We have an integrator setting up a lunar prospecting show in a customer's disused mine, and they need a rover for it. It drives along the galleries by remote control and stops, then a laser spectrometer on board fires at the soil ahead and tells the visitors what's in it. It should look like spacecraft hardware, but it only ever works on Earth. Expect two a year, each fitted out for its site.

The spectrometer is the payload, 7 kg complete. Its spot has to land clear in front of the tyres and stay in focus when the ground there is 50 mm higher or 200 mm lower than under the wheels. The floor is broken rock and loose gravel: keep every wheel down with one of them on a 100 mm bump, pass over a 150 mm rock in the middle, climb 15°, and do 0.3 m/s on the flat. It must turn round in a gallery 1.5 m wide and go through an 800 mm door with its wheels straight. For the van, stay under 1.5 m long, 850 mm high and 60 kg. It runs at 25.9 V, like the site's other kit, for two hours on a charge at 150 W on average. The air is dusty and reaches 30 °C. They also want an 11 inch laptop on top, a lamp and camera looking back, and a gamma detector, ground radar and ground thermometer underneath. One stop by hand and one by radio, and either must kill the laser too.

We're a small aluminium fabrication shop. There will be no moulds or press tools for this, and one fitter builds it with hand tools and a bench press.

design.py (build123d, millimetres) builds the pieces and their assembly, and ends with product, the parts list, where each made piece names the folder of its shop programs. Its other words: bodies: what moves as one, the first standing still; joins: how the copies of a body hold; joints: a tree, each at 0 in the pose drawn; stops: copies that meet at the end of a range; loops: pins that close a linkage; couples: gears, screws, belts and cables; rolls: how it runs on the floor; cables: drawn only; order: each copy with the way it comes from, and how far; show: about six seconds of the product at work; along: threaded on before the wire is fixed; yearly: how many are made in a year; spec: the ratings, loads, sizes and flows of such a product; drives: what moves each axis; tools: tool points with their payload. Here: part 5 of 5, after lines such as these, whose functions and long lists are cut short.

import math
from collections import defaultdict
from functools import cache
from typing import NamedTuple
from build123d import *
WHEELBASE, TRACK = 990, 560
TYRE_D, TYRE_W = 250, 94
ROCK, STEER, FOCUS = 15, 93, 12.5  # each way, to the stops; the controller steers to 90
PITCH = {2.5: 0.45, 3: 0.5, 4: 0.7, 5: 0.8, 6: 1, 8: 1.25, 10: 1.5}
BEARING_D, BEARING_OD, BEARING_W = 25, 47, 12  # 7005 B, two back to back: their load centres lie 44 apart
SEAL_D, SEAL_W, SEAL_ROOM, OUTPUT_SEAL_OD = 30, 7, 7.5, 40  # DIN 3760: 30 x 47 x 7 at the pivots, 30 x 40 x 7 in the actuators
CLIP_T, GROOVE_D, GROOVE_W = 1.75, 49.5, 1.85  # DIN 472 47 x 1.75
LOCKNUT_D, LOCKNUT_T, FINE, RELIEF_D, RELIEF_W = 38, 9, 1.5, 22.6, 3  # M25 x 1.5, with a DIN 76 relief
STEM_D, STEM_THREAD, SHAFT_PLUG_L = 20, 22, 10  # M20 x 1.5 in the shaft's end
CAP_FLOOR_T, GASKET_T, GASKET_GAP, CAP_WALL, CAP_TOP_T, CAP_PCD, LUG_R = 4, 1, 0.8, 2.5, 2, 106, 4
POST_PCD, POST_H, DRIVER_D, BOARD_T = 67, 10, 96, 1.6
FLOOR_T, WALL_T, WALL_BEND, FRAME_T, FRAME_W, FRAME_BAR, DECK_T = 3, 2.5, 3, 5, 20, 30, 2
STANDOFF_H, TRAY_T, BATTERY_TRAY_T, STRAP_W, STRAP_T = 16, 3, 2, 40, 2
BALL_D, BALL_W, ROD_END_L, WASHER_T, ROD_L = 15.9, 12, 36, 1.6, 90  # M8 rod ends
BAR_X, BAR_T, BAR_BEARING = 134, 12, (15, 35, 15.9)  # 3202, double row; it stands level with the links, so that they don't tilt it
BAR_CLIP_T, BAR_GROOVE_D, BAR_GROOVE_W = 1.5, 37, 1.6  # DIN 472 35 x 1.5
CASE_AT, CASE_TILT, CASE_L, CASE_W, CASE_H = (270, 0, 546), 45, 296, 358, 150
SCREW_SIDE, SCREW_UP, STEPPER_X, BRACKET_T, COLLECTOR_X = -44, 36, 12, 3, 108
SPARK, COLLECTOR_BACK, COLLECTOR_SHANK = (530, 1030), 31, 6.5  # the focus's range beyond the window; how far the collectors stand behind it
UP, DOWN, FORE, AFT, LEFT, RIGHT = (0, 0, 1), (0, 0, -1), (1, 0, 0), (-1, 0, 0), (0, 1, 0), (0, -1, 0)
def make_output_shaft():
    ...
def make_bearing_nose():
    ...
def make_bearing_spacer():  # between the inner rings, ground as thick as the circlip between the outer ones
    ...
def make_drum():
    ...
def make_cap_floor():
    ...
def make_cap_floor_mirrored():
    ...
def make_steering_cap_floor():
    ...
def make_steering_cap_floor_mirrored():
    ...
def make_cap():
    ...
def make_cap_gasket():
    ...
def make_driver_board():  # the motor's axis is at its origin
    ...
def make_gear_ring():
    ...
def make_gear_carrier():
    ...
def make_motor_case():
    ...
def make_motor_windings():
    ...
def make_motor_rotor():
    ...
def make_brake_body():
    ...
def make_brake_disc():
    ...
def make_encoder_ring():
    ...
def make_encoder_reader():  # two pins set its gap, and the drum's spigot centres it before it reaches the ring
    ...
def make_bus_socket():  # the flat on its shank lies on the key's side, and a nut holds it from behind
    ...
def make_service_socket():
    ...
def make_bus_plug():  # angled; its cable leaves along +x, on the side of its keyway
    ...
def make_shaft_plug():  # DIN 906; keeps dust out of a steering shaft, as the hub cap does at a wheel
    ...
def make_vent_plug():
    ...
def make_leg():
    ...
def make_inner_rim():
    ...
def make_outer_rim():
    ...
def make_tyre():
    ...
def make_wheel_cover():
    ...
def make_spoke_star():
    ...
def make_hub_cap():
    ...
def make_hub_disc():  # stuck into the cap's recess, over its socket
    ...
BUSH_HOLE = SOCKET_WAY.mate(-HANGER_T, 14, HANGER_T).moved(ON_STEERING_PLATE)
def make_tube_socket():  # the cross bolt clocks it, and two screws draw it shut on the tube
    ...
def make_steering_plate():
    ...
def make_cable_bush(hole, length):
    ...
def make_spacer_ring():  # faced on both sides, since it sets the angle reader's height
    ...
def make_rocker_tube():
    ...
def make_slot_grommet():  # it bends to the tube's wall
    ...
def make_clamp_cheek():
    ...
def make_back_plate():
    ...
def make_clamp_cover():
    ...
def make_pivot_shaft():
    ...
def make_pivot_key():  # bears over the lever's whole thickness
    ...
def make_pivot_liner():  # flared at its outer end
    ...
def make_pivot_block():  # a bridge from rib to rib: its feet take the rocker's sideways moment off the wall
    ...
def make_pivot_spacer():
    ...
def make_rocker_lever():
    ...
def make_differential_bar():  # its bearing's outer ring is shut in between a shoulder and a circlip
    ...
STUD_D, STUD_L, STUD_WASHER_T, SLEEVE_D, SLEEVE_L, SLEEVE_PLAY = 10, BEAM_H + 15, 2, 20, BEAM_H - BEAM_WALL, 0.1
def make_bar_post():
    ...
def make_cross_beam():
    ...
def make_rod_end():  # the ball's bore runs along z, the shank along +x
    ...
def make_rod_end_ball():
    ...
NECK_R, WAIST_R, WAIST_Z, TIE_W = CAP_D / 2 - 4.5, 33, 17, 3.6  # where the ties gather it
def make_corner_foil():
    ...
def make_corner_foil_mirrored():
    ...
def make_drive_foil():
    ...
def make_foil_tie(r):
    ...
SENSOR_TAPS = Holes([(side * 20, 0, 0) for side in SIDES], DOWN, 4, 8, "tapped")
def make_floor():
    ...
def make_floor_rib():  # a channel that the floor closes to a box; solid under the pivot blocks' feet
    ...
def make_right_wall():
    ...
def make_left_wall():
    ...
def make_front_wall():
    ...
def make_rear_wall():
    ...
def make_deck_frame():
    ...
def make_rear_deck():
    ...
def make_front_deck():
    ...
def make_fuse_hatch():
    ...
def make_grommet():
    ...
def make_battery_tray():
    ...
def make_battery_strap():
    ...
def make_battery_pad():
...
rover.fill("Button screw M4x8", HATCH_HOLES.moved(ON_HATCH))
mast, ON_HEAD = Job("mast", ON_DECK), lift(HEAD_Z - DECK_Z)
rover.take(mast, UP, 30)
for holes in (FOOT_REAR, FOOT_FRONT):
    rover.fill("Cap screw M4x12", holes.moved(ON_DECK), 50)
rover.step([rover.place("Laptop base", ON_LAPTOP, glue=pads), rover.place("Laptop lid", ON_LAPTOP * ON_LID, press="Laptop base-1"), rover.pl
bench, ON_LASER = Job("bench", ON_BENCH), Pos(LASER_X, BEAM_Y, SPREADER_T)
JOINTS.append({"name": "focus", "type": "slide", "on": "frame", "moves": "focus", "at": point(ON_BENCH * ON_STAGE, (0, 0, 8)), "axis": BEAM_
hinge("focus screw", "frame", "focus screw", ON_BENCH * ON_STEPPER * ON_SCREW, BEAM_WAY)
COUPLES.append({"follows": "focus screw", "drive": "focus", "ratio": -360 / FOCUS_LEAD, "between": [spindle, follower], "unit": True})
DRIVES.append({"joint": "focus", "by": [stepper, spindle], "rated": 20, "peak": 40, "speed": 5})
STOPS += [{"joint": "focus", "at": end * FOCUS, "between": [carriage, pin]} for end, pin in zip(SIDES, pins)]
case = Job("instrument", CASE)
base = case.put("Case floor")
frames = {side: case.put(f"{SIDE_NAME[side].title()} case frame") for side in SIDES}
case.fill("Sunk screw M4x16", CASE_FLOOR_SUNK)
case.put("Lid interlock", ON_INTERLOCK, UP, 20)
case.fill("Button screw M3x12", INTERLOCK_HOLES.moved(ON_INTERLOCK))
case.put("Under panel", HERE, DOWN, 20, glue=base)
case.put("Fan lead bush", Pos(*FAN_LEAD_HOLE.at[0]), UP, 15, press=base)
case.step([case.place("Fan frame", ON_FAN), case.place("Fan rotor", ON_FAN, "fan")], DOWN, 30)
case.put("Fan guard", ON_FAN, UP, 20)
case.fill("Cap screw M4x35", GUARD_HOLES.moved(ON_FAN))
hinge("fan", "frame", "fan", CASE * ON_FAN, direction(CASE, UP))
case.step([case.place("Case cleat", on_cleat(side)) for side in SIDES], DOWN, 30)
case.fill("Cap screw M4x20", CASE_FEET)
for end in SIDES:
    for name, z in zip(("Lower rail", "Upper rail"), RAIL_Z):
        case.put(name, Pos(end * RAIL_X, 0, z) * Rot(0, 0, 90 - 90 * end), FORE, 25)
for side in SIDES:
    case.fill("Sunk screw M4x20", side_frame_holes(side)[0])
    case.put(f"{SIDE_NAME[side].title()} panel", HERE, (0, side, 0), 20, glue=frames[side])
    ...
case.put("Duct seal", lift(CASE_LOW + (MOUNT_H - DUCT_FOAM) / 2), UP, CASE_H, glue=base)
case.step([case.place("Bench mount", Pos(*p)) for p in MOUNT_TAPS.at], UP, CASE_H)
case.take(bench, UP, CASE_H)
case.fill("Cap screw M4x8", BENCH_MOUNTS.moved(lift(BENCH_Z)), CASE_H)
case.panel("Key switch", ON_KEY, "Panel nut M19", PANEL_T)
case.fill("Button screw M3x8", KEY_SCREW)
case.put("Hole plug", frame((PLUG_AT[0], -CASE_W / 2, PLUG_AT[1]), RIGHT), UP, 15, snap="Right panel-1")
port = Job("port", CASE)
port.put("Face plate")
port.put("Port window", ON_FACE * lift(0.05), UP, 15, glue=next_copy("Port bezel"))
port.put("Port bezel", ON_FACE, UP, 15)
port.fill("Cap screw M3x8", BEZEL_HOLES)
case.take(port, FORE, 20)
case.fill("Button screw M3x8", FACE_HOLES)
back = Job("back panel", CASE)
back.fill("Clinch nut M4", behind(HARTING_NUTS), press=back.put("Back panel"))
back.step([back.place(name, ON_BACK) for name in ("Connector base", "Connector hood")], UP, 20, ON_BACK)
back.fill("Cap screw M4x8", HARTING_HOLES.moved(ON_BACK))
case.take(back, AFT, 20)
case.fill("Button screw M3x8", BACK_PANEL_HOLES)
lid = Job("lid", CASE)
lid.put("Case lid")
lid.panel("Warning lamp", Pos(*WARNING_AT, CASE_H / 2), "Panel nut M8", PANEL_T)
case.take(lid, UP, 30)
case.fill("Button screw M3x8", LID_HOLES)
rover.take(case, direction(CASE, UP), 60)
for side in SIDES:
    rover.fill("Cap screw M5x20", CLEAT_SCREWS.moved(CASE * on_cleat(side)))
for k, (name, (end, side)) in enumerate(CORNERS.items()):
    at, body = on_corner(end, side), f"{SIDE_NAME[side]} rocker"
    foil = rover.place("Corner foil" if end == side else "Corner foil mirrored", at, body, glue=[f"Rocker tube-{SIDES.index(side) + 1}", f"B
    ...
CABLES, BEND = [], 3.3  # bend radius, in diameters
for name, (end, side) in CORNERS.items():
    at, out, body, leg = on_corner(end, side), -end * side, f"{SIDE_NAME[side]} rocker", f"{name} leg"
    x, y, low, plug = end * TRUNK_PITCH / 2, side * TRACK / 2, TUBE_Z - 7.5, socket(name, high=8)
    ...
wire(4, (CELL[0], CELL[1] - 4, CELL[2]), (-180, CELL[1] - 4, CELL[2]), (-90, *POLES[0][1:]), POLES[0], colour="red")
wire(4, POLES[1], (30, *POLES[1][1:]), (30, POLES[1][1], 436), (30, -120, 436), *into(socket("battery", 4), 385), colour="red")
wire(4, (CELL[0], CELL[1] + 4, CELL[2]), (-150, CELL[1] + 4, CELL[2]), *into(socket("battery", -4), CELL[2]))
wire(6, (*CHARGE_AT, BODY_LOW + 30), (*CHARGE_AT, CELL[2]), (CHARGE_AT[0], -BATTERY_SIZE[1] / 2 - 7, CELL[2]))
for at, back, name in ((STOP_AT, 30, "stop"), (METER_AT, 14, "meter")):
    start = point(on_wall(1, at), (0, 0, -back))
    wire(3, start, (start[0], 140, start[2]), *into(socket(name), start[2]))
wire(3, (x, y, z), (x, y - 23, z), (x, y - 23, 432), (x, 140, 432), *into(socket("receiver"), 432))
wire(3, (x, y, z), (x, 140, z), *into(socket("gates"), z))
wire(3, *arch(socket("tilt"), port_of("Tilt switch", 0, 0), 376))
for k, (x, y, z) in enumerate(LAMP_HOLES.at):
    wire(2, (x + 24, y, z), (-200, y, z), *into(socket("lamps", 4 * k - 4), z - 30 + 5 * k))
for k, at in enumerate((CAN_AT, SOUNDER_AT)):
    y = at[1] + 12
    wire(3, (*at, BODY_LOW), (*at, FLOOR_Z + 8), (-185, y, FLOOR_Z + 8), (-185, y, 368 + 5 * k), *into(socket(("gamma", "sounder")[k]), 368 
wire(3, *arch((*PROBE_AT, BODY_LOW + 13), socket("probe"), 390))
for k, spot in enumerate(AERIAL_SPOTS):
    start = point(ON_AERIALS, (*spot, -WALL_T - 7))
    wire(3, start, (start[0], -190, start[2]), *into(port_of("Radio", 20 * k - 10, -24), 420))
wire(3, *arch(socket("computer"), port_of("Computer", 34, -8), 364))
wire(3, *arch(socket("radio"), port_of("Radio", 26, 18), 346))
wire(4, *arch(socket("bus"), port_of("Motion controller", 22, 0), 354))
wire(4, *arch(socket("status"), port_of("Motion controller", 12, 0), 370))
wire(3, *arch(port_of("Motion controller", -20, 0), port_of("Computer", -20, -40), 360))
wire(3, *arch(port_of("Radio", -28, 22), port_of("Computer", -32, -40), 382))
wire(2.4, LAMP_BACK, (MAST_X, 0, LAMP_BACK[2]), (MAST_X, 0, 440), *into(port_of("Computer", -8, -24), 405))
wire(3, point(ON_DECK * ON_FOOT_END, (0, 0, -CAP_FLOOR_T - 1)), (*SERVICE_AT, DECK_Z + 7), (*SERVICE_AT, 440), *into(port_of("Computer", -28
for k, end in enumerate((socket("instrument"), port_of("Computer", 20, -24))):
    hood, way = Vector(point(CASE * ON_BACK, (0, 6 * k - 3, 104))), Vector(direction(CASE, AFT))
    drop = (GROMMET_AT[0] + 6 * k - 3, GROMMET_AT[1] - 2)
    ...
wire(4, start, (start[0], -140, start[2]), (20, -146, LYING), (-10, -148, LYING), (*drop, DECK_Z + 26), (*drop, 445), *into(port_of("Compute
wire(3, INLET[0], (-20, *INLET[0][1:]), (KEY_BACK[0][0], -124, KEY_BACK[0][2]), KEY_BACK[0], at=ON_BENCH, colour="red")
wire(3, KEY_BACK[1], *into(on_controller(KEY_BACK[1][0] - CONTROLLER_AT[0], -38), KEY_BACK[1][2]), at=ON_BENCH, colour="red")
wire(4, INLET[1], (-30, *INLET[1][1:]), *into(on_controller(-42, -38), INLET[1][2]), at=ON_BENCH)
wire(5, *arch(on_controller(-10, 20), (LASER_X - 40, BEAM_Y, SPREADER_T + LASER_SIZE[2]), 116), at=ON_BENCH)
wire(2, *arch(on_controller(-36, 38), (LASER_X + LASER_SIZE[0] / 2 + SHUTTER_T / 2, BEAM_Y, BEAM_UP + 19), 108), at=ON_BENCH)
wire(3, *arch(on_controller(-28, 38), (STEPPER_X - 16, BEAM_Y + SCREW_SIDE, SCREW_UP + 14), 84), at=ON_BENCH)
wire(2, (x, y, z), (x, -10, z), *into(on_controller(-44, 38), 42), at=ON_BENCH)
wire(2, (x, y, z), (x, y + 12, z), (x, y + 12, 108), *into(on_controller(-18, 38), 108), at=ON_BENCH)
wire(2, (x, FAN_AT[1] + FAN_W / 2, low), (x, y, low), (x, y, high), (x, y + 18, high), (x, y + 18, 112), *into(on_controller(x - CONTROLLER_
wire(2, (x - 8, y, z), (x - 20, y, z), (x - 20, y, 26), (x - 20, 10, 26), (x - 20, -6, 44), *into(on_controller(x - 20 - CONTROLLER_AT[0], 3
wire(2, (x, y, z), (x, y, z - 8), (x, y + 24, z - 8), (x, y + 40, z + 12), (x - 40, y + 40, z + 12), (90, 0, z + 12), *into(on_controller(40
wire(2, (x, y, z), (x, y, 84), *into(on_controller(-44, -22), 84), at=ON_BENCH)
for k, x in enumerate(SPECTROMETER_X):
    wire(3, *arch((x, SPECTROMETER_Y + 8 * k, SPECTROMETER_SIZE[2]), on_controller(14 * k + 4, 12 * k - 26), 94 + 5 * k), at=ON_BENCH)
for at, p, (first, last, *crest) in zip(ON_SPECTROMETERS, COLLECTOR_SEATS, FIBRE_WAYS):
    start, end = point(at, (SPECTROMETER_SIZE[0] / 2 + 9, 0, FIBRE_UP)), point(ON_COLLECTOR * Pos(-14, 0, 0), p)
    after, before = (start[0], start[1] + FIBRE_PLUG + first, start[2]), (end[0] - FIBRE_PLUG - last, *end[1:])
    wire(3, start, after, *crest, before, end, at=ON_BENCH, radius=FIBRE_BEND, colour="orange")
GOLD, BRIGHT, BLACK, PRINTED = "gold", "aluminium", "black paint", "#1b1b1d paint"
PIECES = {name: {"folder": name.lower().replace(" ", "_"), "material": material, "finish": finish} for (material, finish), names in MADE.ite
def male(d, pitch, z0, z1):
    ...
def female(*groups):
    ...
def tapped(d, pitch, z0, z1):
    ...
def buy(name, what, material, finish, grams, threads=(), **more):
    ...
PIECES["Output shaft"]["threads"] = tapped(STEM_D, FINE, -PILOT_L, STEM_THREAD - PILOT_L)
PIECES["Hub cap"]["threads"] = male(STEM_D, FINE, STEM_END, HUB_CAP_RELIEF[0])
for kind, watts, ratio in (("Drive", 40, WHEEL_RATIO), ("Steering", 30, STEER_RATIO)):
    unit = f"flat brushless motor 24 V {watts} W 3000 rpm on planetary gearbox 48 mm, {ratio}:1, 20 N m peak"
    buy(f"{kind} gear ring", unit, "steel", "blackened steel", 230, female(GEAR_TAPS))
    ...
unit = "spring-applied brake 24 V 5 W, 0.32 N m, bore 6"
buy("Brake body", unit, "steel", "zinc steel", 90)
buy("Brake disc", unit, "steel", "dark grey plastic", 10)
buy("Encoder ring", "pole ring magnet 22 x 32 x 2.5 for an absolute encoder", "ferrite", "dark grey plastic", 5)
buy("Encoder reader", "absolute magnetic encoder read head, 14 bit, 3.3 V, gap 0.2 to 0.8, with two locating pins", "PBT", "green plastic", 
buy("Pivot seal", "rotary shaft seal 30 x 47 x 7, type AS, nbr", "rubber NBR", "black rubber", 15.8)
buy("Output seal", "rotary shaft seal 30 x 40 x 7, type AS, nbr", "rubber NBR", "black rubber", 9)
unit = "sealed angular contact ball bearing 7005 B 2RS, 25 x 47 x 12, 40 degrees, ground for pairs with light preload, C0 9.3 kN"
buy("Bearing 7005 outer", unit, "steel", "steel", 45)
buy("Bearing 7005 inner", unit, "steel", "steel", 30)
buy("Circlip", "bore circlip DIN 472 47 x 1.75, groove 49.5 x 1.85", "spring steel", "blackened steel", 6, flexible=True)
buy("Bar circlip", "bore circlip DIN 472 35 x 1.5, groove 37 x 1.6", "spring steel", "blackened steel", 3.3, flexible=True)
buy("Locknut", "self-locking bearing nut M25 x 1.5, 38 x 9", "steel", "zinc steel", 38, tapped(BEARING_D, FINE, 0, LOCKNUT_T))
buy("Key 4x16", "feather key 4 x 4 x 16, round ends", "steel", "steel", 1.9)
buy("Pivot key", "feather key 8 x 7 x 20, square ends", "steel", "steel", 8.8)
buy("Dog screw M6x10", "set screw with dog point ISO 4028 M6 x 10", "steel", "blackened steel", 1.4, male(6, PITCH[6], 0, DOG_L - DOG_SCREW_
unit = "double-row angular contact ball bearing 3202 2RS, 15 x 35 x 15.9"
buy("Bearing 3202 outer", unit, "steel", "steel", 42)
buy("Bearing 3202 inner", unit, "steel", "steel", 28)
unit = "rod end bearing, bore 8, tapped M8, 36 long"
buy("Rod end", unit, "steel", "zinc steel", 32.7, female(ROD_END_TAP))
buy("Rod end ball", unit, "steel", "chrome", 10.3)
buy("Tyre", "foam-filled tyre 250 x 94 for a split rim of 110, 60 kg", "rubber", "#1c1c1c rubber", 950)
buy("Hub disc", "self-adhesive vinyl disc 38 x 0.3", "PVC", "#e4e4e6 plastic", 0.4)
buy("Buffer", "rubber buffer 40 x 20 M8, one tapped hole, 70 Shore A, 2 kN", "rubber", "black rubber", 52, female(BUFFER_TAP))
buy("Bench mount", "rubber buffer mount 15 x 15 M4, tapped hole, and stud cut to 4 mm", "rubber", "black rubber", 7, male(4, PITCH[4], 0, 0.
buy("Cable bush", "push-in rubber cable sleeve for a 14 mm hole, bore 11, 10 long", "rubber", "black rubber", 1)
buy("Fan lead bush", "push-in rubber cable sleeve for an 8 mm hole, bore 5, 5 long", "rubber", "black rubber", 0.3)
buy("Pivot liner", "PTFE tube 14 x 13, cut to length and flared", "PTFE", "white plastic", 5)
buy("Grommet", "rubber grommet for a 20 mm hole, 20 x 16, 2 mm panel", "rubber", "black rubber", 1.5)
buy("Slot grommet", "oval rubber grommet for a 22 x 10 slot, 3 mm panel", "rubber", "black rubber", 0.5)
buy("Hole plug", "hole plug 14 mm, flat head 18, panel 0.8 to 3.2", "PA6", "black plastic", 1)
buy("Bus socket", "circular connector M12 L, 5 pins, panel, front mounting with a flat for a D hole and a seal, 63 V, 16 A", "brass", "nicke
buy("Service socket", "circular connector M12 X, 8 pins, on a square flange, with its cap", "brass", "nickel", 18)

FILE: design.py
buy("Charge socket", "charge socket, 3 female contacts, 48 V 16 A, M22 x 1, with screw cap", "zinc", "nickel", 45, male(22, 1, 0, -12))
buy("Bus plug", "angled cable plug M12 L, 5 pins, 63 V, 16 A", "PA6", "black plastic", 18, tapped(12, 1, 4, 12))
buy("Shaft plug", "headless screw plug DIN 906 M20 x 1.5, hexagon socket 10", "steel", "zinc steel", 19, male(STEM_D, FINE, 0, SHAFT_PLUG_L))
buy("Vent plug", "membrane vent plug M12 x 1", "PA6", "black plastic", 2, male(12, 1, 0, -CAP_FLOOR_T - 1))
buy("Standoff M3x10", "male-female hexagon standoff M3 x 10 + 10, 5.5 across flats, brass", "brass", "brass", 2.1, male(3, PITCH[3], 0, -10) + tapped(3, PITCH[3], POST_H - 7, POST_H))
for d, high in ((3, POST_H), (4, STANDOFF_H)):
    buy(f"Pillar M{d}x{high}", f"hexagon standoff M{d} x {high}, tapped through, {HEADS[d][0]} across flats, brass", "brass", "brass", round(0.06 * d * high, 1), tapped(d, PITCH[d], 0, high))
buy("Cable saddle", "hinged cable clamp for two cables of 6 mm, two M3 screws", "PA66", "black plastic", 3)
buy("Lead tie", "cable tie 4.8 x 200, nylon, 220 N", "PA66", "black plastic", 0.5, flexible=True)
buy("Battery pad", "self-adhesive EPDM foam strip 200 x 40 x 4", "foam", "black foam", 4)
PANEL_NUTS = {8: (11, 2), 12: (15, 2.5), 16: (19, 2.5), 19: (22, 2.5), 22: (26, 2.5)}  # across flats, height
for d, (flats, high) in PANEL_NUTS.items():
    buy(f"Panel nut M{d}", f"hex lock nut M{d}x1, {flats} across flats, {high} high", "brass", "nickel", round(0.007 * high * (flats**2 - d**2), 1), tapped(d, 1, 0, high))
buy("Battery", "lithium-ion pack 25.9 V 20 Ah with protection circuit, thermistor and 40 A fuse, and a charge port with 10 A fuse", "ABS", "blue plastic", 3200)
buy("Computer", "fanless computer 12 V 25 W", "aluminium", "black paint", 350)
buy("Radio", "two-antenna data radio 12 V 5 W", "aluminium", "dark grey paint", 120)
buy("Motion controller", "CAN motion controller with inertial sensor, 2 outputs and 8 inputs 0 to 36 V, 12 V 1 W", "ABS", "dark grey plastic", 35)
buy("Tilt switch", "inclination switch 24 V 0.5 W, opens at 30 degrees from level, 1 NC 30 V 3 A", "ABS", "yellow plastic", 25)
buy("Antenna", "bulkhead rod antenna 2.4 GHz, M8 x 1, SMA", "TPE", "black plastic", 22, male(8, 1, 0, -WALL_T - 7))
unit = "rotary battery switch 48 V 40 A, 22 mm, a quarter turn with detents"
buy("Main switch", unit, "PA6", "black plastic", 39, male(22, 1, 0, -12))
buy("Switch handle", unit, "PA6", "black plastic", 6)
unit = "emergency stop button 16 mm, latching, 2 NC, 30 V 3 A"

buy("Stop collar", unit, "brass", "chrome", 14, male(16, 1, 0, -12))
buy("Stop button", unit, "PA6", "#d0231c plastic", 4)
buy("Stop receiver", "wireless emergency stop receiver 24 V 1 W, two channels, each with 1 NC and 1 NO for its reset key, 30 V 3 A", "ABS", "#9a9c9e plastic", 70, female(RECEIVER_TAPS))
buy("Gate receiver", "wireless safety receiver 24 V 1 W, two channels, each with 1 NO that opens when the signal fails, 30 V 3 A", "ABS", "#9a9c9e plastic", 70, female(RECEIVER_TAPS))
buy("Meter", "panel voltmeter 6 to 30 V 0.2 W", "ABS", "black plastic", 10)
buy("Blue lamp", "pilot lamp 12 mm, blue LED 12 V 0.2 W", "PC", "#3550ff plastic", 6, male(12, 1, 0, -12))
buy("Warning lamp", "pilot lamp 8 mm, red LED 24 V 0.3 W", "PC", "#ff5a28 plastic", 3, male(8, 1, 0, -12))
buy("Lid interlock", "flat inductive safety switch 28 x 16 x 6, 3 mm on aluminium, 24 V 0.2 A, NO", "PBT", "yellow plastic", 12)
buy("Key switch", "key switch 19 mm, 48 V 5 A", "zinc", "chrome", 45, male(19, 1, 0, -12))
buy("Ground probe", "infrared ground thermometer 12 V 0.5 W, M12 x 1", "ABS", "#d9661f plastic", 70, male(12, 1, 0, -12))
buy("Gamma detector", "scintillation gamma detector 12 V 1 W", "aluminium", "aluminium", 300, female(SENSOR_TAPS))
buy("Ground sounder", "radar ground sounder 12 V 3 W", "ABS", "black plastic", 250, female(SENSOR_TAPS))
buy("Lamp camera", "camera with white LED lamp 12 V 4 W", "aluminium", "white plastic", 25)
unit = "laptop computer 11 inch with its battery, 20 W"
buy("Laptop base", unit, "ABS", "white plastic", 500)
buy("Laptop lid", unit, "ABS", "white plastic", 200)
buy("Laptop screen", unit, "glass", "#141c38 paint", 80)
buy("Laptop pad", "self-adhesive hook and loop pad 120 x 25", "felt", "black felt", 3)
unit = "heavy-duty connector 6B, 16 A: bulkhead housing with lever and cover, hood with gland, and inserts"
buy("Connector base", unit, "aluminium", "#a4a7aa paint", 110)
buy("Connector hood", unit, "aluminium", "#a4a7aa paint", 130)
buy("Port window", "fused silica window 106 x 2", "glass", "clear", 39)
buy("Laser head", "pulsed Nd:YAG laser head 1064 nm 35 mJ, 24 V 30 W", "aluminium", "black paint", 650, female(LASER_TAPS, LASER_NOSE))
buy("Heat sink", "extruded heat sink 110 x 76 x 16, drilled", "aluminium", "aluminium", 140)
unit = "axial fan 80 x 80 x 25, 24 V 4.8 W, 90 m3/h, 80 Pa, closed corners, IP55"
buy("Fan frame", unit, "PBT", "black plastic", 50)
buy("Fan rotor", unit, "PBT", "dark grey plastic", 30)
buy("Fan guard", "finger guard for an 80 mm fan", "ABS", "black plastic", 10)
buy("Home switch", "flat inductive switch 24 x 8 x 6, 2 mm on steel, 24 V 0.1 A, NO", "PBT", "yellow plastic", 5)
buy("Shutter", "laser safety shutter 24 V 2 W, M20 x 1", "aluminium", "black paint", 30, male(20, 1, 0, -5) + female(SHUTTER_NOSE))
buy("Beam expander", "beam expander 4x 1064 nm with adjustable divergence, M20 x 1", "aluminium", "black paint", 45, male(20, 1, 0, -5))
buy("Focus lens", "mounted focusing lens 25 mm, f 150, M24 x 1", "aluminium", "black paint", 20, male(24, 1, 0, -BRACKET_T))
buy("Collector", "achromatic fibre collimator f 20, focused at 730, barrel tilts 4 degrees each way and locks, keyed SMA 905, M12 x 1 with a flat", "aluminium", "black paint", 15, male(12, 1, 0, -COLLECTOR_SHANK))
buy("Aiming camera", "aiming camera with lens 5 V 1 W, M12 x 1", "aluminium", "black paint", 15, male(12, 1, 0, -8))
buy("Spectrometer", "fibre spectrometer 5 V 1.5 W, slit 1 mm high, keyed SMA 905", "aluminium", "dark grey paint", 240, female(SPECTROMETER_TAPS))
buy("Laser controller", "laser supply with soft start, delay generator and stepper driver 24 V 10 W", "aluminium", "aluminium", 250, female(SPECTROMETER_TAPS))
unit = "miniature profile rail size 12 x 75 with carriage"
buy("Focus rail", unit, "steel", "steel", 45)
buy("Focus carriage", unit, "steel", "steel", 35, female(CARRIAGE_TAPS))
unit = "lead screw stepper motor NEMA 11, 24 V 0.7 A, with encoder, screw 5 x 1 with nut"
buy("Focus motor", unit, "steel", "black paint", 105, female(STEPPER_TAPS))
buy("Focus screw", unit, "steel", "steel", 30)
buy("Focus nut", unit, "brass", "brass", 9, female(NUT_TAPS))
for name, grams in (("Corner foil", 25), ("Corner foil mirrored", 25), ("Drive foil", 10)):
    buy(name, "gold metallised polyester foil, wrapped and taped", "PET", GOLD, grams, flexible=True)
buy("Foil tie", "cable tie 3.6 x 370, nylon, 180 N", "PA6", "black plastic", 2, flexible=True)
buy("Short foil tie", "cable tie 3.6 x 250, nylon, 180 N", "PA6", "black plastic", 1.3, flexible=True)

STANDARD = {
    "Cap screw": "ISO4762", "Button screw": "ISO7380", "Sunk screw": "ISO10642", "Tapping screw": "TAPPING",
    "Dowel": "ISO2338", "Lock nut": "ISO7040", "Thin nut": "ISO4035", "Washer": "ISO7089", "Clinch nut": "CLINCH",
}
for name in PLACES:
    kind, _, size = name.rpartition(" ")
    if kind in STANDARD:
        PIECES[name] = {"bought": f"{STANDARD[kind]} {size}"}
PIECES["Link rod"], PIECES["Rotor magnet"] = {"bought": f"ROD M8x{ROD_L}"}, {"bought": "MAGNET 6x2.5"}

if __name__ == "__main__":
    assembly = Compound(children=[
        *[at * make_output_shaft() for at in PLACES["Output shaft"]],  # Output shaft
        *[at * make_pivot_shaft() for at in PLACES["Pivot shaft"]],  # Pivot shaft
        *[at * make_pivot_spacer() for at in PLACES["Pivot spacer"]],  # Pivot spacer
        *[at * make_bar_post() for at in PLACES["Bar post"]],  # Bar post
        *[at * make_bearing_spacer() for at in PLACES["Bearing spacer"]],  # Bearing spacer
        *[at * make_cap() for at in PLACES["Cap"]],  # Cap
        *[at * make_cap_floor() for at in PLACES["Cap floor"]],  # Cap floor
        *[at * make_cap_floor_mirrored() for at in PLACES["Cap floor mirrored"]],  # Cap floor mirrored
        *[at * make_steering_cap_floor() for at in PLACES["Steering cap floor"]],  # Steering cap floor
        *[at * make_steering_cap_floor_mirrored() for at in PLACES["Steering cap floor mirrored"]],  # Steering cap floor mirrored
        *[at * make_rocker_tube() for at in PLACES["Rocker tube"]],  # Rocker tube
        *[at * make_tube_socket() for at in PLACES["Tube socket"]],  # Tube socket
        *[at * make_steering_plate() for at in PLACES["Steering plate"]],  # Steering plate
        *[at * make_clamp_cheek() for at in PLACES["Clamp cheek"]],  # Clamp cheek
        *[at * make_back_plate() for at in PLACES["Back plate"]],  # Back plate
        *[at * make_cross_beam() for at in PLACES["Cross beam"]],  # Cross beam
        *[at * make_floor_rib() for at in PLACES["Floor rib"]],  # Floor rib
        *[at * make_bearing_nose() for at in PLACES["Bearing nose"]],  # Bearing nose
        *[at * make_drum() for at in PLACES["Drum"]],  # Drum
        *[at * make_inner_rim() for at in PLACES["Inner rim"]],  # Inner rim
        *[at * make_outer_rim() for at in PLACES["Outer rim"]],  # Outer rim
        *[at * make_spacer_ring() for at in PLACES["Spacer ring"]],  # Spacer ring
        *[at * make_hub_cap() for at in PLACES["Hub cap"]],  # Hub cap
        *[at * make_pivot_block() for at in PLACES["Pivot block"]],  # Pivot block
        *[at * make_rocker_lever() for at in PLACES["Rocker lever"]],  # Rocker lever
        *[at * make_differential_bar() for at in PLACES["Differential bar"]],  # Differential bar
        *[at * make_detector_can() for at in PLACES["Detector can"]],  # Detector can
        *[at * make_stand_strip() for at in PLACES["Stand strip"]],  # Stand strip
        *[at * make_stand_gusset() for at in PLACES["Stand gusset"]],  # Stand gusset
        *[at * make_right_case_frame() for at in PLACES["Right case frame"]],  # Right case frame
        *[at * make_left_case_frame() for at in PLACES["Left case frame"]],  # Left case frame
        *[at * make_upper_rail() for at in PLACES["Upper rail"]],  # Upper rail
        *[at * make_lower_rail() for at in PLACES["Lower rail"]],  # Lower rail
        *[at * make_case_floor() for at in PLACES["Case floor"]],  # Case floor
        *[at * make_face_plate() for at in PLACES["Face plate"]],  # Face plate
        *[at * make_handle_post() for at in PLACES["Handle post"]],  # Handle post
        *[at * make_heat_spreader() for at in PLACES["Heat spreader"]],  # Heat spreader
        *[at * make_electronics_tray() for at in PLACES["Electronics tray"]],  # Electronics tray
        *[at * make_case_cleat() for at in PLACES["Case cleat"]],  # Case cleat
        *[at * make_stand_bar() for at in PLACES["Stand bar"]],  # Stand bar
        *[at * make_port_bezel() for at in PLACES["Port bezel"]],  # Port bezel
        *[at * make_handle_bar() for at in PLACES["Handle bar"]],  # Handle bar
        *[at * make_optical_bench() for at in PLACES["Optical bench"]],  # Optical bench
        *[at * make_floor() for at in PLACES["Floor"]],  # Floor
        *[at * make_right_wall() for at in PLACES["Right wall"]],  # Right wall
        *[at * make_left_wall() for at in PLACES["Left wall"]],  # Left wall
        *[at * make_front_wall() for at in PLACES["Front wall"]],  # Front wall
        *[at * make_rear_wall() for at in PLACES["Rear wall"]],  # Rear wall
        *[at * make_deck_frame() for at in PLACES["Deck frame"]],  # Deck frame
        *[at * make_rear_deck() for at in PLACES["Rear deck"]],  # Rear deck
        *[at * make_front_deck() for at in PLACES["Front deck"]],  # Front deck
        *[at * make_clamp_cover() for at in PLACES["Clamp cover"]],  # Clamp cover
        *[at * make_spoke_star() for at in PLACES["Spoke star"]],  # Spoke star
        *[at * make_antenna_shelf() for at in PLACES["Antenna shelf"]],  # Antenna shelf
        *[at * make_fuse_hatch() for at in PLACES["Fuse hatch"]],  # Fuse hatch
        *[at * make_leg() for at in PLACES["Leg"]],  # Leg
        *[at * make_battery_tray() for at in PLACES["Battery tray"]],  # Battery tray
        *[at * make_battery_strap() for at in PLACES["Battery strap"]],  # Battery strap
        *[at * make_under_panel() for at in PLACES["Under panel"]],  # Under panel
        *[at * make_right_panel() for at in PLACES["Right panel"]],  # Right panel
        *[at * make_left_panel() for at in PLACES["Left panel"]],  # Left panel
        *[at * make_back_panel() for at in PLACES["Back panel"]],  # Back panel
        *[at * make_head_plate() for at in PLACES["Head plate"]],  # Head plate
        *[at * make_lens_bracket() for at in PLACES["Lens bracket"]],  # Lens bracket
        *[at * make_stepper_bracket() for at in PLACES["Stepper bracket"]],  # Stepper bracket
        *[at * make_collector_bracket() for at in PLACES["Collector bracket"]],  # Collector bracket
        *[at * make_case_lid() for at in PLACES["Case lid"]],  # Case lid
        *[at * make_mast_tube() for at in PLACES["Mast tube"]],  # Mast tube
        *[at * make_wheel_cover() for at in PLACES["Wheel cover"]],  # Wheel cover
        *[at * make_antenna_block() for at in PLACES["Antenna block"]],  # Antenna block
        *[at * make_mast_foot() for at in PLACES["Mast foot"]],  # Mast foot
        *[at * make_head_yoke() for at in PLACES["Head yoke"]],  # Head yoke
        *[at * make_lamp_drum() for at in PLACES["Lamp drum"]],  # Lamp drum
        *[at * make_cap_gasket() for at in PLACES["Cap gasket"]],  # Cap gasket
        *[at * make_duct_seal() for at in PLACES["Duct seal"]],  # Duct seal
        *[at * make_driver_board() for at in PLACES["Driver board"]],  # Driver board
        *[at * make_power_board() for at in PLACES["Power board"]],  # Power board
        *[at * make_gear_ring() for at in PLACES["Drive gear ring"]],  # Drive gear ring
        *[at * make_gear_carrier() for at in PLACES["Drive carrier"]],  # Drive carrier
        *[at * make_motor_case() for at in PLACES["Drive motor case"]],  # Drive motor case
        *[at * make_motor_windings() for at in PLACES["Drive windings"]],  # Drive windings
        *[at * make_motor_rotor() for at in PLACES["Drive rotor"]],  # Drive rotor
        *[at * make_gear_ring() for at in PLACES["Steering gear ring"]],  # Steering gear ring
        *[at * make_gear_carrier() for at in PLACES["Steering carrier"]],  # Steering carrier
        *[at * make_motor_case() for at in PLACES["Steering motor case"]],  # Steering motor case
        *[at * make_motor_windings() for at in PLACES["Steering windings"]],  # Steering windings
        *[at * make_motor_rotor() for at in PLACES["Steering rotor"]],  # Steering rotor
        *[at * make_brake_body() for at in PLACES["Brake body"]],  # Brake body
        *[at * make_brake_disc() for at in PLACES["Brake disc"]],  # Brake disc
        *[at * make_encoder_ring() for at in PLACES["Encoder ring"]],  # Encoder ring
        *[at * make_encoder_reader() for at in PLACES["Encoder reader"]],  # Encoder reader
        *[at * make_shaft_seal(BEARING_OD) for at in PLACES["Pivot seal"]],  # Pivot seal
        *[at * make_shaft_seal(OUTPUT_SEAL_OD) for at in PLACES["Output seal"]],  # Output seal
        *[at * make_circlip(GROOVE_D, 3.8, CLIP_T) for at in PLACES["Circlip"]],  # Circlip
        *[at * make_circlip(BAR_GROOVE_D, 2.8, BAR_CLIP_T) for at in PLACES["Bar circlip"]],  # Bar circlip
        *[at * make_locknut() for at in PLACES["Locknut"]],  # Locknut
        *[at * make_key(4, 16) for at in PLACES["Key 4x16"]],  # Key 4x16
        *[at * make_pivot_key() for at in PLACES["Pivot key"]],  # Pivot key
        *[at * make_bearing_ring(25, *BAR_BEARING[1:]) for at in PLACES["Bearing 3202 outer"]],  # Bearing 3202 outer
        *[at * make_bearing_ring(BAR_BEARING[0], 24.9, BAR_BEARING[2]) for at in PLACES["Bearing 3202 inner"]],  # Bearing 3202 inner
        *[at * make_rod_end() for at in PLACES["Rod end"]],  # Rod end
        *[at * make_rod_end_ball() for at in PLACES["Rod end ball"]],  # Rod end ball
        *[at * make_tyre() for at in PLACES["Tyre"]],  # Tyre
        *[at * make_hub_disc() for at in PLACES["Hub disc"]],  # Hub disc
        *[at * make_buffer() for at in PLACES["Buffer"]],  # Buffer
        *[at * make_bench_mount() for at in PLACES["Bench mount"]],  # Bench mount
        *[at * make_cable_bush(BUSH_HOLE.d, BUSH_HOLE.depth) for at in PLACES["Cable bush"]],  # Cable bush
        *[at * make_cable_bush(FAN_LEAD_HOLE.d, FAN_LEAD_HOLE.depth) for at in PLACES["Fan lead bush"]],  # Fan lead bush
        *[at * make_pivot_liner() for at in PLACES["Pivot liner"]],  # Pivot liner
        *[at * make_grommet() for at in PLACES["Grommet"]],  # Grommet
        *[at * make_slot_grommet() for at in PLACES["Slot grommet"]],  # Slot grommet
        *[at * make_hole_plug() for at in PLACES["Hole plug"]],  # Hole plug
        *[at * make_bus_socket() for at in PLACES["Bus socket"]],  # Bus socket
        *[at * make_service_socket() for at in PLACES["Service socket"]],  # Service socket
        *[at * make_charge_socket() for at in PLACES["Charge socket"]],  # Charge socket
        *[at * make_bus_plug() for at in PLACES["Bus plug"]],  # Bus plug
        *[at * make_shaft_plug() for at in PLACES["Shaft plug"]],  # Shaft plug
        *[at * make_vent_plug() for at in PLACES["Vent plug"]],  # Vent plug
        *[at * make_standoff(3, POST_H, 10) for at in PLACES["Standoff M3x10"]],  # Standoff M3x10
        *[at * make_nut(3, 5.5, POST_H) for at in PLACES["Pillar M3x10"]],  # Pillar M3x10
        *[at * make_nut(4, 7, STANDOFF_H) for at in PLACES["Pillar M4x16"]],  # Pillar M4x16
        *[at * make_cable_saddle() for at in PLACES["Cable saddle"]],  # Cable saddle
        *[at * make_lead_tie() for at in PLACES["Lead tie"]],  # Lead tie
        *[at * make_battery_pad() for at in PLACES["Battery pad"]],  # Battery pad
        *[at * make_nut(8, *PANEL_NUTS[8]) for at in PLACES["Panel nut M8"]],  # Panel nut M8
        *[at * make_nut(12, *PANEL_NUTS[12]) for at in PLACES["Panel nut M12"]],  # Panel nut M12
        *[at * make_nut(16, *PANEL_NUTS[16]) for at in PLACES["Panel nut M16"]],  # Panel nut M16
        *[at * make_nut(19, *PANEL_NUTS[19]) for at in PLACES["Panel nut M19"]],  # Panel nut M19
        *[at * make_nut(22, *PANEL_NUTS[22]) for at in PLACES["Panel nut M22"]],  # Panel nut M22
        *[at * make_battery() for at in PLACES["Battery"]],  # Battery
        *[at * make_computer() for at in PLACES["Computer"]],  # Computer
        *[at * make_radio() for at in PLACES["Radio"]],  # Radio
        *[at * make_motion_controller() for at in PLACES["Motion controller"]],  # Motion controller
        *[at * make_tilt_switch() for at in PLACES["Tilt switch"]],  # Tilt switch
        *[at * make_antenna() for at in PLACES["Antenna"]],  # Antenna
        *[at * make_main_switch() for at in PLACES["Main switch"]],  # Main switch
        *[at * make_switch_handle() for at in PLACES["Switch handle"]],  # Switch handle
        *[at * make_stop_collar() for at in PLACES["Stop collar"]],  # Stop collar
        *[at * make_stop_button() for at in PLACES["Stop button"]],  # Stop button
        *[at * make_stop_receiver() for at in PLACES["Stop receiver"]],  # Stop receiver
        *[at * make_stop_receiver() for at in PLACES["Gate receiver"]],  # Gate receiver
        *[at * make_meter() for at in PLACES["Meter"]],  # Meter
        *[at * make_blue_lamp() for at in PLACES["Blue lamp"]],  # Blue lamp
        *[at * make_warning_lamp() for at in PLACES["Warning lamp"]],  # Warning lamp
        *[at * make_lid_interlock() for at in PLACES["Lid interlock"]],  # Lid interlock
        *[at * make_key_switch() for at in PLACES["Key switch"]],  # Key switch
        *[at * make_ground_probe() for at in PLACES["Ground probe"]],  # Ground probe
        *[at * make_gamma_detector() for at in PLACES["Gamma detector"]],  # Gamma detector
        *[at * make_ground_sounder() for at in PLACES["Ground sounder"]],  # Ground sounder
        *[at * make_lamp_camera() for at in PLACES["Lamp camera"]],  # Lamp camera
        *[at * make_laptop_base() for at in PLACES["Laptop base"]],  # Laptop base
        *[at * make_laptop_lid() for at in PLACES["Laptop lid"]],  # Laptop lid
        *[at * make_laptop_screen() for at in PLACES["Laptop screen"]],  # Laptop screen
        *[at * make_laptop_pad() for at in PLACES["Laptop pad"]],  # Laptop pad
        *[at * make_connector_base() for at in PLACES["Connector base"]],  # Connector base
        *[at * make_connector_hood() for at in PLACES["Connector hood"]],  # Connector hood
        *[at * make_port_window() for at in PLACES["Port window"]],  # Port window
        *[at * make_laser_head() for at in PLACES["Laser head"]],  # Laser head
        *[at * make_heat_sink() for at in PLACES["Heat sink"]],  # Heat sink
        *[at * make_fan_frame() for at in PLACES["Fan frame"]],  # Fan frame
        *[at * make_fan_rotor() for at in PLACES["Fan rotor"]],  # Fan rotor
        *[at * make_fan_guard() for at in PLACES["Fan guard"]],  # Fan guard
        *[at * make_shutter() for at in PLACES["Shutter"]],  # Shutter
        *[at * make_beam_expander() for at in PLACES["Beam expander"]],  # Beam expander
        *[at * make_focus_lens() for at in PLACES["Focus lens"]],  # Focus lens
        *[at * make_collector() for at in PLACES["Collector"]],  # Collector
        *[at * make_aiming_camera() for at in PLACES["Aiming camera"]],  # Aiming camera
        *[at * make_spectrometer() for at in PLACES["Spectrometer"]],  # Spectrometer
        *[at * make_laser_controller() for at in PLACES["Laser controller"]],  # Laser controller
        *[at * make_focus_rail() for at in PLACES["Focus rail"]],  # Focus rail
        *[at * make_focus_carriage() for at in PLACES["Focus carriage"]],  # Focus carriage
        *[at * make_focus_motor() for at in PLACES["Focus motor"]],  # Focus motor
        *[at * make_focus_screw() for at in PLACES["Focus screw"]],  # Focus screw
        *[at * make_focus_nut() for at in PLACES["Focus nut"]],  # Focus nut
        *[at * make_home_switch() for at in PLACES["Home switch"]],  # Home switch
        *[at * make_corner_foil() for at in PLACES["Corner foil"]],  # Corner foil
        *[at * make_corner_foil_mirrored() for at in PLACES["Corner foil mirrored"]],  # Corner foil mirrored
        *[at * make_drive_foil() for at in PLACES["Drive foil"]],  # Drive foil
        *[at * make_foil_tie(NECK_R) for at in PLACES["Foil tie"]],  # Foil tie
        *[at * make_foil_tie(WAIST_R) for at in PLACES["Short foil tie"]],  # Short foil tie
        *[at * make_bearing_ring(BEARING_D, 32, BEARING_W) for at in PLACES["Bearing 7005 inner"]],  # Bearing 7005 inner
        *[at * make_bearing_ring(32.1, BEARING_OD, BEARING_W) for at in PLACES["Bearing 7005 outer"]],  # Bearing 7005 outer
        *[at * make_button_screw(2.5, 4) for at in PLACES["Button screw M2.5x4"]],  # Button screw M2.5x4
        *[at * make_button_screw(3, 12) for at in PLACES["Button screw M3x12"]],  # Button screw M3x12
        *[at * make_button_screw(3, 6) for at in PLACES["Button screw M3x6"]],  # Button screw M3x6
        *[at * make_button_screw(3, 8) for at in PLACES["Button screw M3x8"]],  # Button screw M3x8
        *[at * make_button_screw(4, 8) for at in PLACES["Button screw M4x8"]],  # Button screw M4x8
        *[at * make_button_screw(5, 12) for at in PLACES["Button screw M5x12"]],  # Button screw M5x12
        *[at * make_button_screw(6, 16) for at in PLACES["Button screw M6x16"]],  # Button screw M6x16
        *[at * make_button_screw(6, 20) for at in PLACES["Button screw M6x20"]],  # Button screw M6x20
        *[at * make_button_screw(6, 30) for at in PLACES["Button screw M6x30"]],  # Button screw M6x30
        *[at * make_button_screw(8, 25) for at in PLACES["Button screw M8x25"]],  # Button screw M8x25
        *[at * make_cap_screw(10, 16) for at in PLACES["Cap screw M10x16"]],  # Cap screw M10x16
        *[at * make_cap_screw(2.5, 16) for at in PLACES["Cap screw M2.5x16"]],  # Cap screw M2.5x16
        *[at * make_cap_screw(2.5, 6) for at in PLACES["Cap screw M2.5x6"]],  # Cap screw M2.5x6
        *[at * make_cap_screw(3, 8) for at in PLACES["Cap screw M3x8"]],  # Cap screw M3x8
        *[at * make_cap_screw(4, 10) for at in PLACES["Cap screw M4x10"]],  # Cap screw M4x10
        *[at * make_cap_screw(4, 12) for at in PLACES["Cap screw M4x12"]],  # Cap screw M4x12
        *[at * make_cap_screw(4, 20) for at in PLACES["Cap screw M4x20"]],  # Cap screw M4x20
        *[at * make_cap_screw(4, 25) for at in PLACES["Cap screw M4x25"]],  # Cap screw M4x25
        *[at * make_cap_screw(4, 30) for at in PLACES["Cap screw M4x30"]],  # Cap screw M4x30
        *[at * make_cap_screw(4, 35) for at in PLACES["Cap screw M4x35"]],  # Cap screw M4x35

        *[at * make_cap_screw(4, 8) for at in PLACES["Cap screw M4x8"]],  # Cap screw M4x8
        *[at * make_cap_screw(5, 14) for at in PLACES["Cap screw M5x14"]],  # Cap screw M5x14
        *[at * make_cap_screw(5, 20) for at in PLACES["Cap screw M5x20"]],  # Cap screw M5x20
        *[at * make_cap_screw(5, 35) for at in PLACES["Cap screw M5x35"]],  # Cap screw M5x35
        *[at * make_cap_screw(6, 55) for at in PLACES["Cap screw M6x55"]],  # Cap screw M6x55
        *[at * make_cap_screw(8, 25) for at in PLACES["Cap screw M8x25"]],  # Cap screw M8x25
        *[at * make_clinch_nut(4) for at in PLACES["Clinch nut M4"]],  # Clinch nut M4
        *[at * make_pin(4, 16) for at in PLACES["Dowel 4x16"]],  # Dowel 4x16
        *[at * make_pin(5, 12) for at in PLACES["Dowel 5x12"]],  # Dowel 5x12
        *[at * make_pin(5, 18) for at in PLACES["Dowel 5x18"]],  # Dowel 5x18
        *[at * make_threaded_rod() for at in PLACES["Link rod"]],  # Link rod
        *[at * make_nut(10, 16, 8.4, 3) for at in PLACES["Lock nut M10"]],  # Lock nut M10
        *[at * make_nut(6, 10, 5.2, 1.8) for at in PLACES["Lock nut M6"]],  # Lock nut M6
        *[at * make_magnet() for at in PLACES["Rotor magnet"]],  # Rotor magnet
        *[at * make_dog_screw() for at in PLACES["Dog screw M6x10"]],  # Dog screw M6x10
        *[at * make_sunk_screw(3, 10) for at in PLACES["Sunk screw M3x10"]],  # Sunk screw M3x10
        *[at * make_sunk_screw(4, 16) for at in PLACES["Sunk screw M4x16"]],  # Sunk screw M4x16
        *[at * make_sunk_screw(4, 20) for at in PLACES["Sunk screw M4x20"]],  # Sunk screw M4x20
        *[at * make_sunk_screw(5, 12) for at in PLACES["Sunk screw M5x12"]],  # Sunk screw M5x12
        *[at * make_tapping_screw(2.2, 6.5) for at in PLACES["Tapping screw 2.2x6.5"]],  # Tapping screw 2.2x6.5
        *[at * make_tapping_screw(2.9, 16) for at in PLACES["Tapping screw 2.9x16"]],  # Tapping screw 2.9x16
        *[at * make_nut(8, 13, 4) for at in PLACES["Thin nut M8"]],  # Thin nut M8
        *[at * make_ring(10.5, 20, STUD_WASHER_T) for at in PLACES["Washer M10"]],  # Washer M10
        *[at * make_ring(8.4, 16, WASHER_T) for at in PLACES["Washer M8"]],  # Washer M8
    ])

SPOT_TURN = round(math.degrees(math.atan2(WHEELBASE, TRACK)), 1)


def steered(angle):
    return {f"{name} steering": angle(*where) for name, where in CORNERS.items()}


product = {
    "name": "Lunar prospecting rover",
    "yearly": 2,
    "pieces": PIECES,
    "bodies": dict(BODIES),
    "joins": JOINS,
    "joints": JOINTS,
    "stops": STOPS,
    "loops": LOOPS,
    "couples": COUPLES,
    "drives": DRIVES,
    "tools": [{"on": "Case floor-1", "at": CASE_AT, "payload_kg": 7}],
    "rolls": {"along": FORE, "wheels": [[f"{name} wheel", tyre] for name, tyre in TYRES.items()]},
    # Rails. Pack: 25.9 V, 20 Ah, 40 A fuse, through the main switch to the power board. It is charged through the capped socket under the floor.
    #   Drive rail: 25.9 V, 26 A peak, behind two relays in series; a 7.5 A fuse for each corner, and a relay and 5 A for the instrument.
    #   Logic rail: 12 V, 5 A, from the power board's converter, with a 5 A fuse of its own.
    #   Run line: 25.9 V, 1 A, from between the drive rail's relays, through a 2 A fuse and a further relay. It feeds the four brake coils,
    #   and enables the eight bridges and the laser. It holds no relay.
    # Stop: two channels pass the red button and the stop receiver, and each holds a small relay in. These two, in series, feed the coils of all
    #   power relays by a track that never leaves the board, so no short in a cable outlasts a stop. The motion controller reads both channels by
    #   its second lead, and on a stop also opens every board's brake switch. Nothing returns until the stop transmitter's reset key is pressed.
    # Start: the drive rail charges through 10 ohms, with the instrument and the brakes off it. The controller closes the rail's relays only if it
    #   reads 90% of the pack, a dead run line and no welded contact, and the instrument's relay after them.
    # Tilt: beyond 30 degrees the switch drops the instrument's relay, and leaves drives and brakes alone. The controller halts the rover at
    #   25 degrees by its inertial sensor, and then lets it creep back the way it came.
    # Gates: one contact of the gate receiver is in series with the tilt switch, in the coil of the instrument's relay; the other is in the
    #   instrument's run lead. Unless the site's gates report shut, the laser has neither supply nor enable. Drives and brakes are left alone.
    #   The receiver has no reset of its own: after a gate has opened, the site's transmitter must wait for a reset key outside the gates.
    # Each corner: a trunk (25.9 V on 1 mm2, the run line, and CAN at 500 kbit/s) runs through pivot and tube to the steering cap; the loop leads
    #   on to the wheel's cap. CAN is a star of short branches, ended by 60 ohms at its hub; each driver board has a crystal.
    #   Steering motor, 30 W, 2.5 A peak: the bridge on its driver board. Output encoder: the board's reader plug, 3.3 V.
    #   Wheel motor, 40 W, 3.7 A peak in its windings and 3.3 A from the bus: the bridge on its driver board, which measures each phase and
    #   loses 0.5 W at rated torque, 2 W at the peak. Brake, 5 W: from the run line, through the board's brake switch.
    #   Motor encoders: the chip in the middle of each driver board, over the rotor's magnet.
    #   One board serves all eight drives: a steering board's brake plug, and a wheel board's reader and second bus plug, stay empty.
    # 12 V, each by a lead of its own from the power board: computer, radio, motion controller (CAN master, inertial sensor), three lamps,
    #   gamma detector, sounder and ground probe. The meter reads the pack. Mast camera, service socket and laptop: leads to the computer.
    # Instrument: one yellow lead brings 25.9 V through the key switch to the laser controller, the green one the run line, the other yellow its data.
    #   The controller feeds laser, shutter, fan (0.2 A), focus stepper (0.7 A), aiming camera, warning lamp and three spectrometers.
    #   It reads the stepper's encoder and the home switch, each by its own lead, and homes the lens before the shutter may open.
    #   The lid's interlock, by its own lead, and the run line each stop the laser and drop the shutter.
    "cables": CABLES,
    "order": rover.steps,
    "show": [
        {"move": {"roll": 400}, "seconds": 1.5},
        {"move": {"focus": FOCUS}, "seconds": 0.6},
        {"light": True, "seconds": 0.4},
        {"move": {"focus": 0, **steered(lambda end, side: -end * side * SPOT_TURN)}, "seconds": 1},
        {"move": steered(lambda end, side: 0), "seconds": 1},
        {"move": {"roll": 700}, "seconds": 1.2},
    ],
    "spec": {
        "grams": 51000,
        "size": [WHEELBASE + TYRE_D, 675, 745],
        "volts": 25.9,
        "watts": 150,
        "run_hours": 2,
        "loads": [{"joint": "left rocker", "newton_metres": 120}],
    },
}
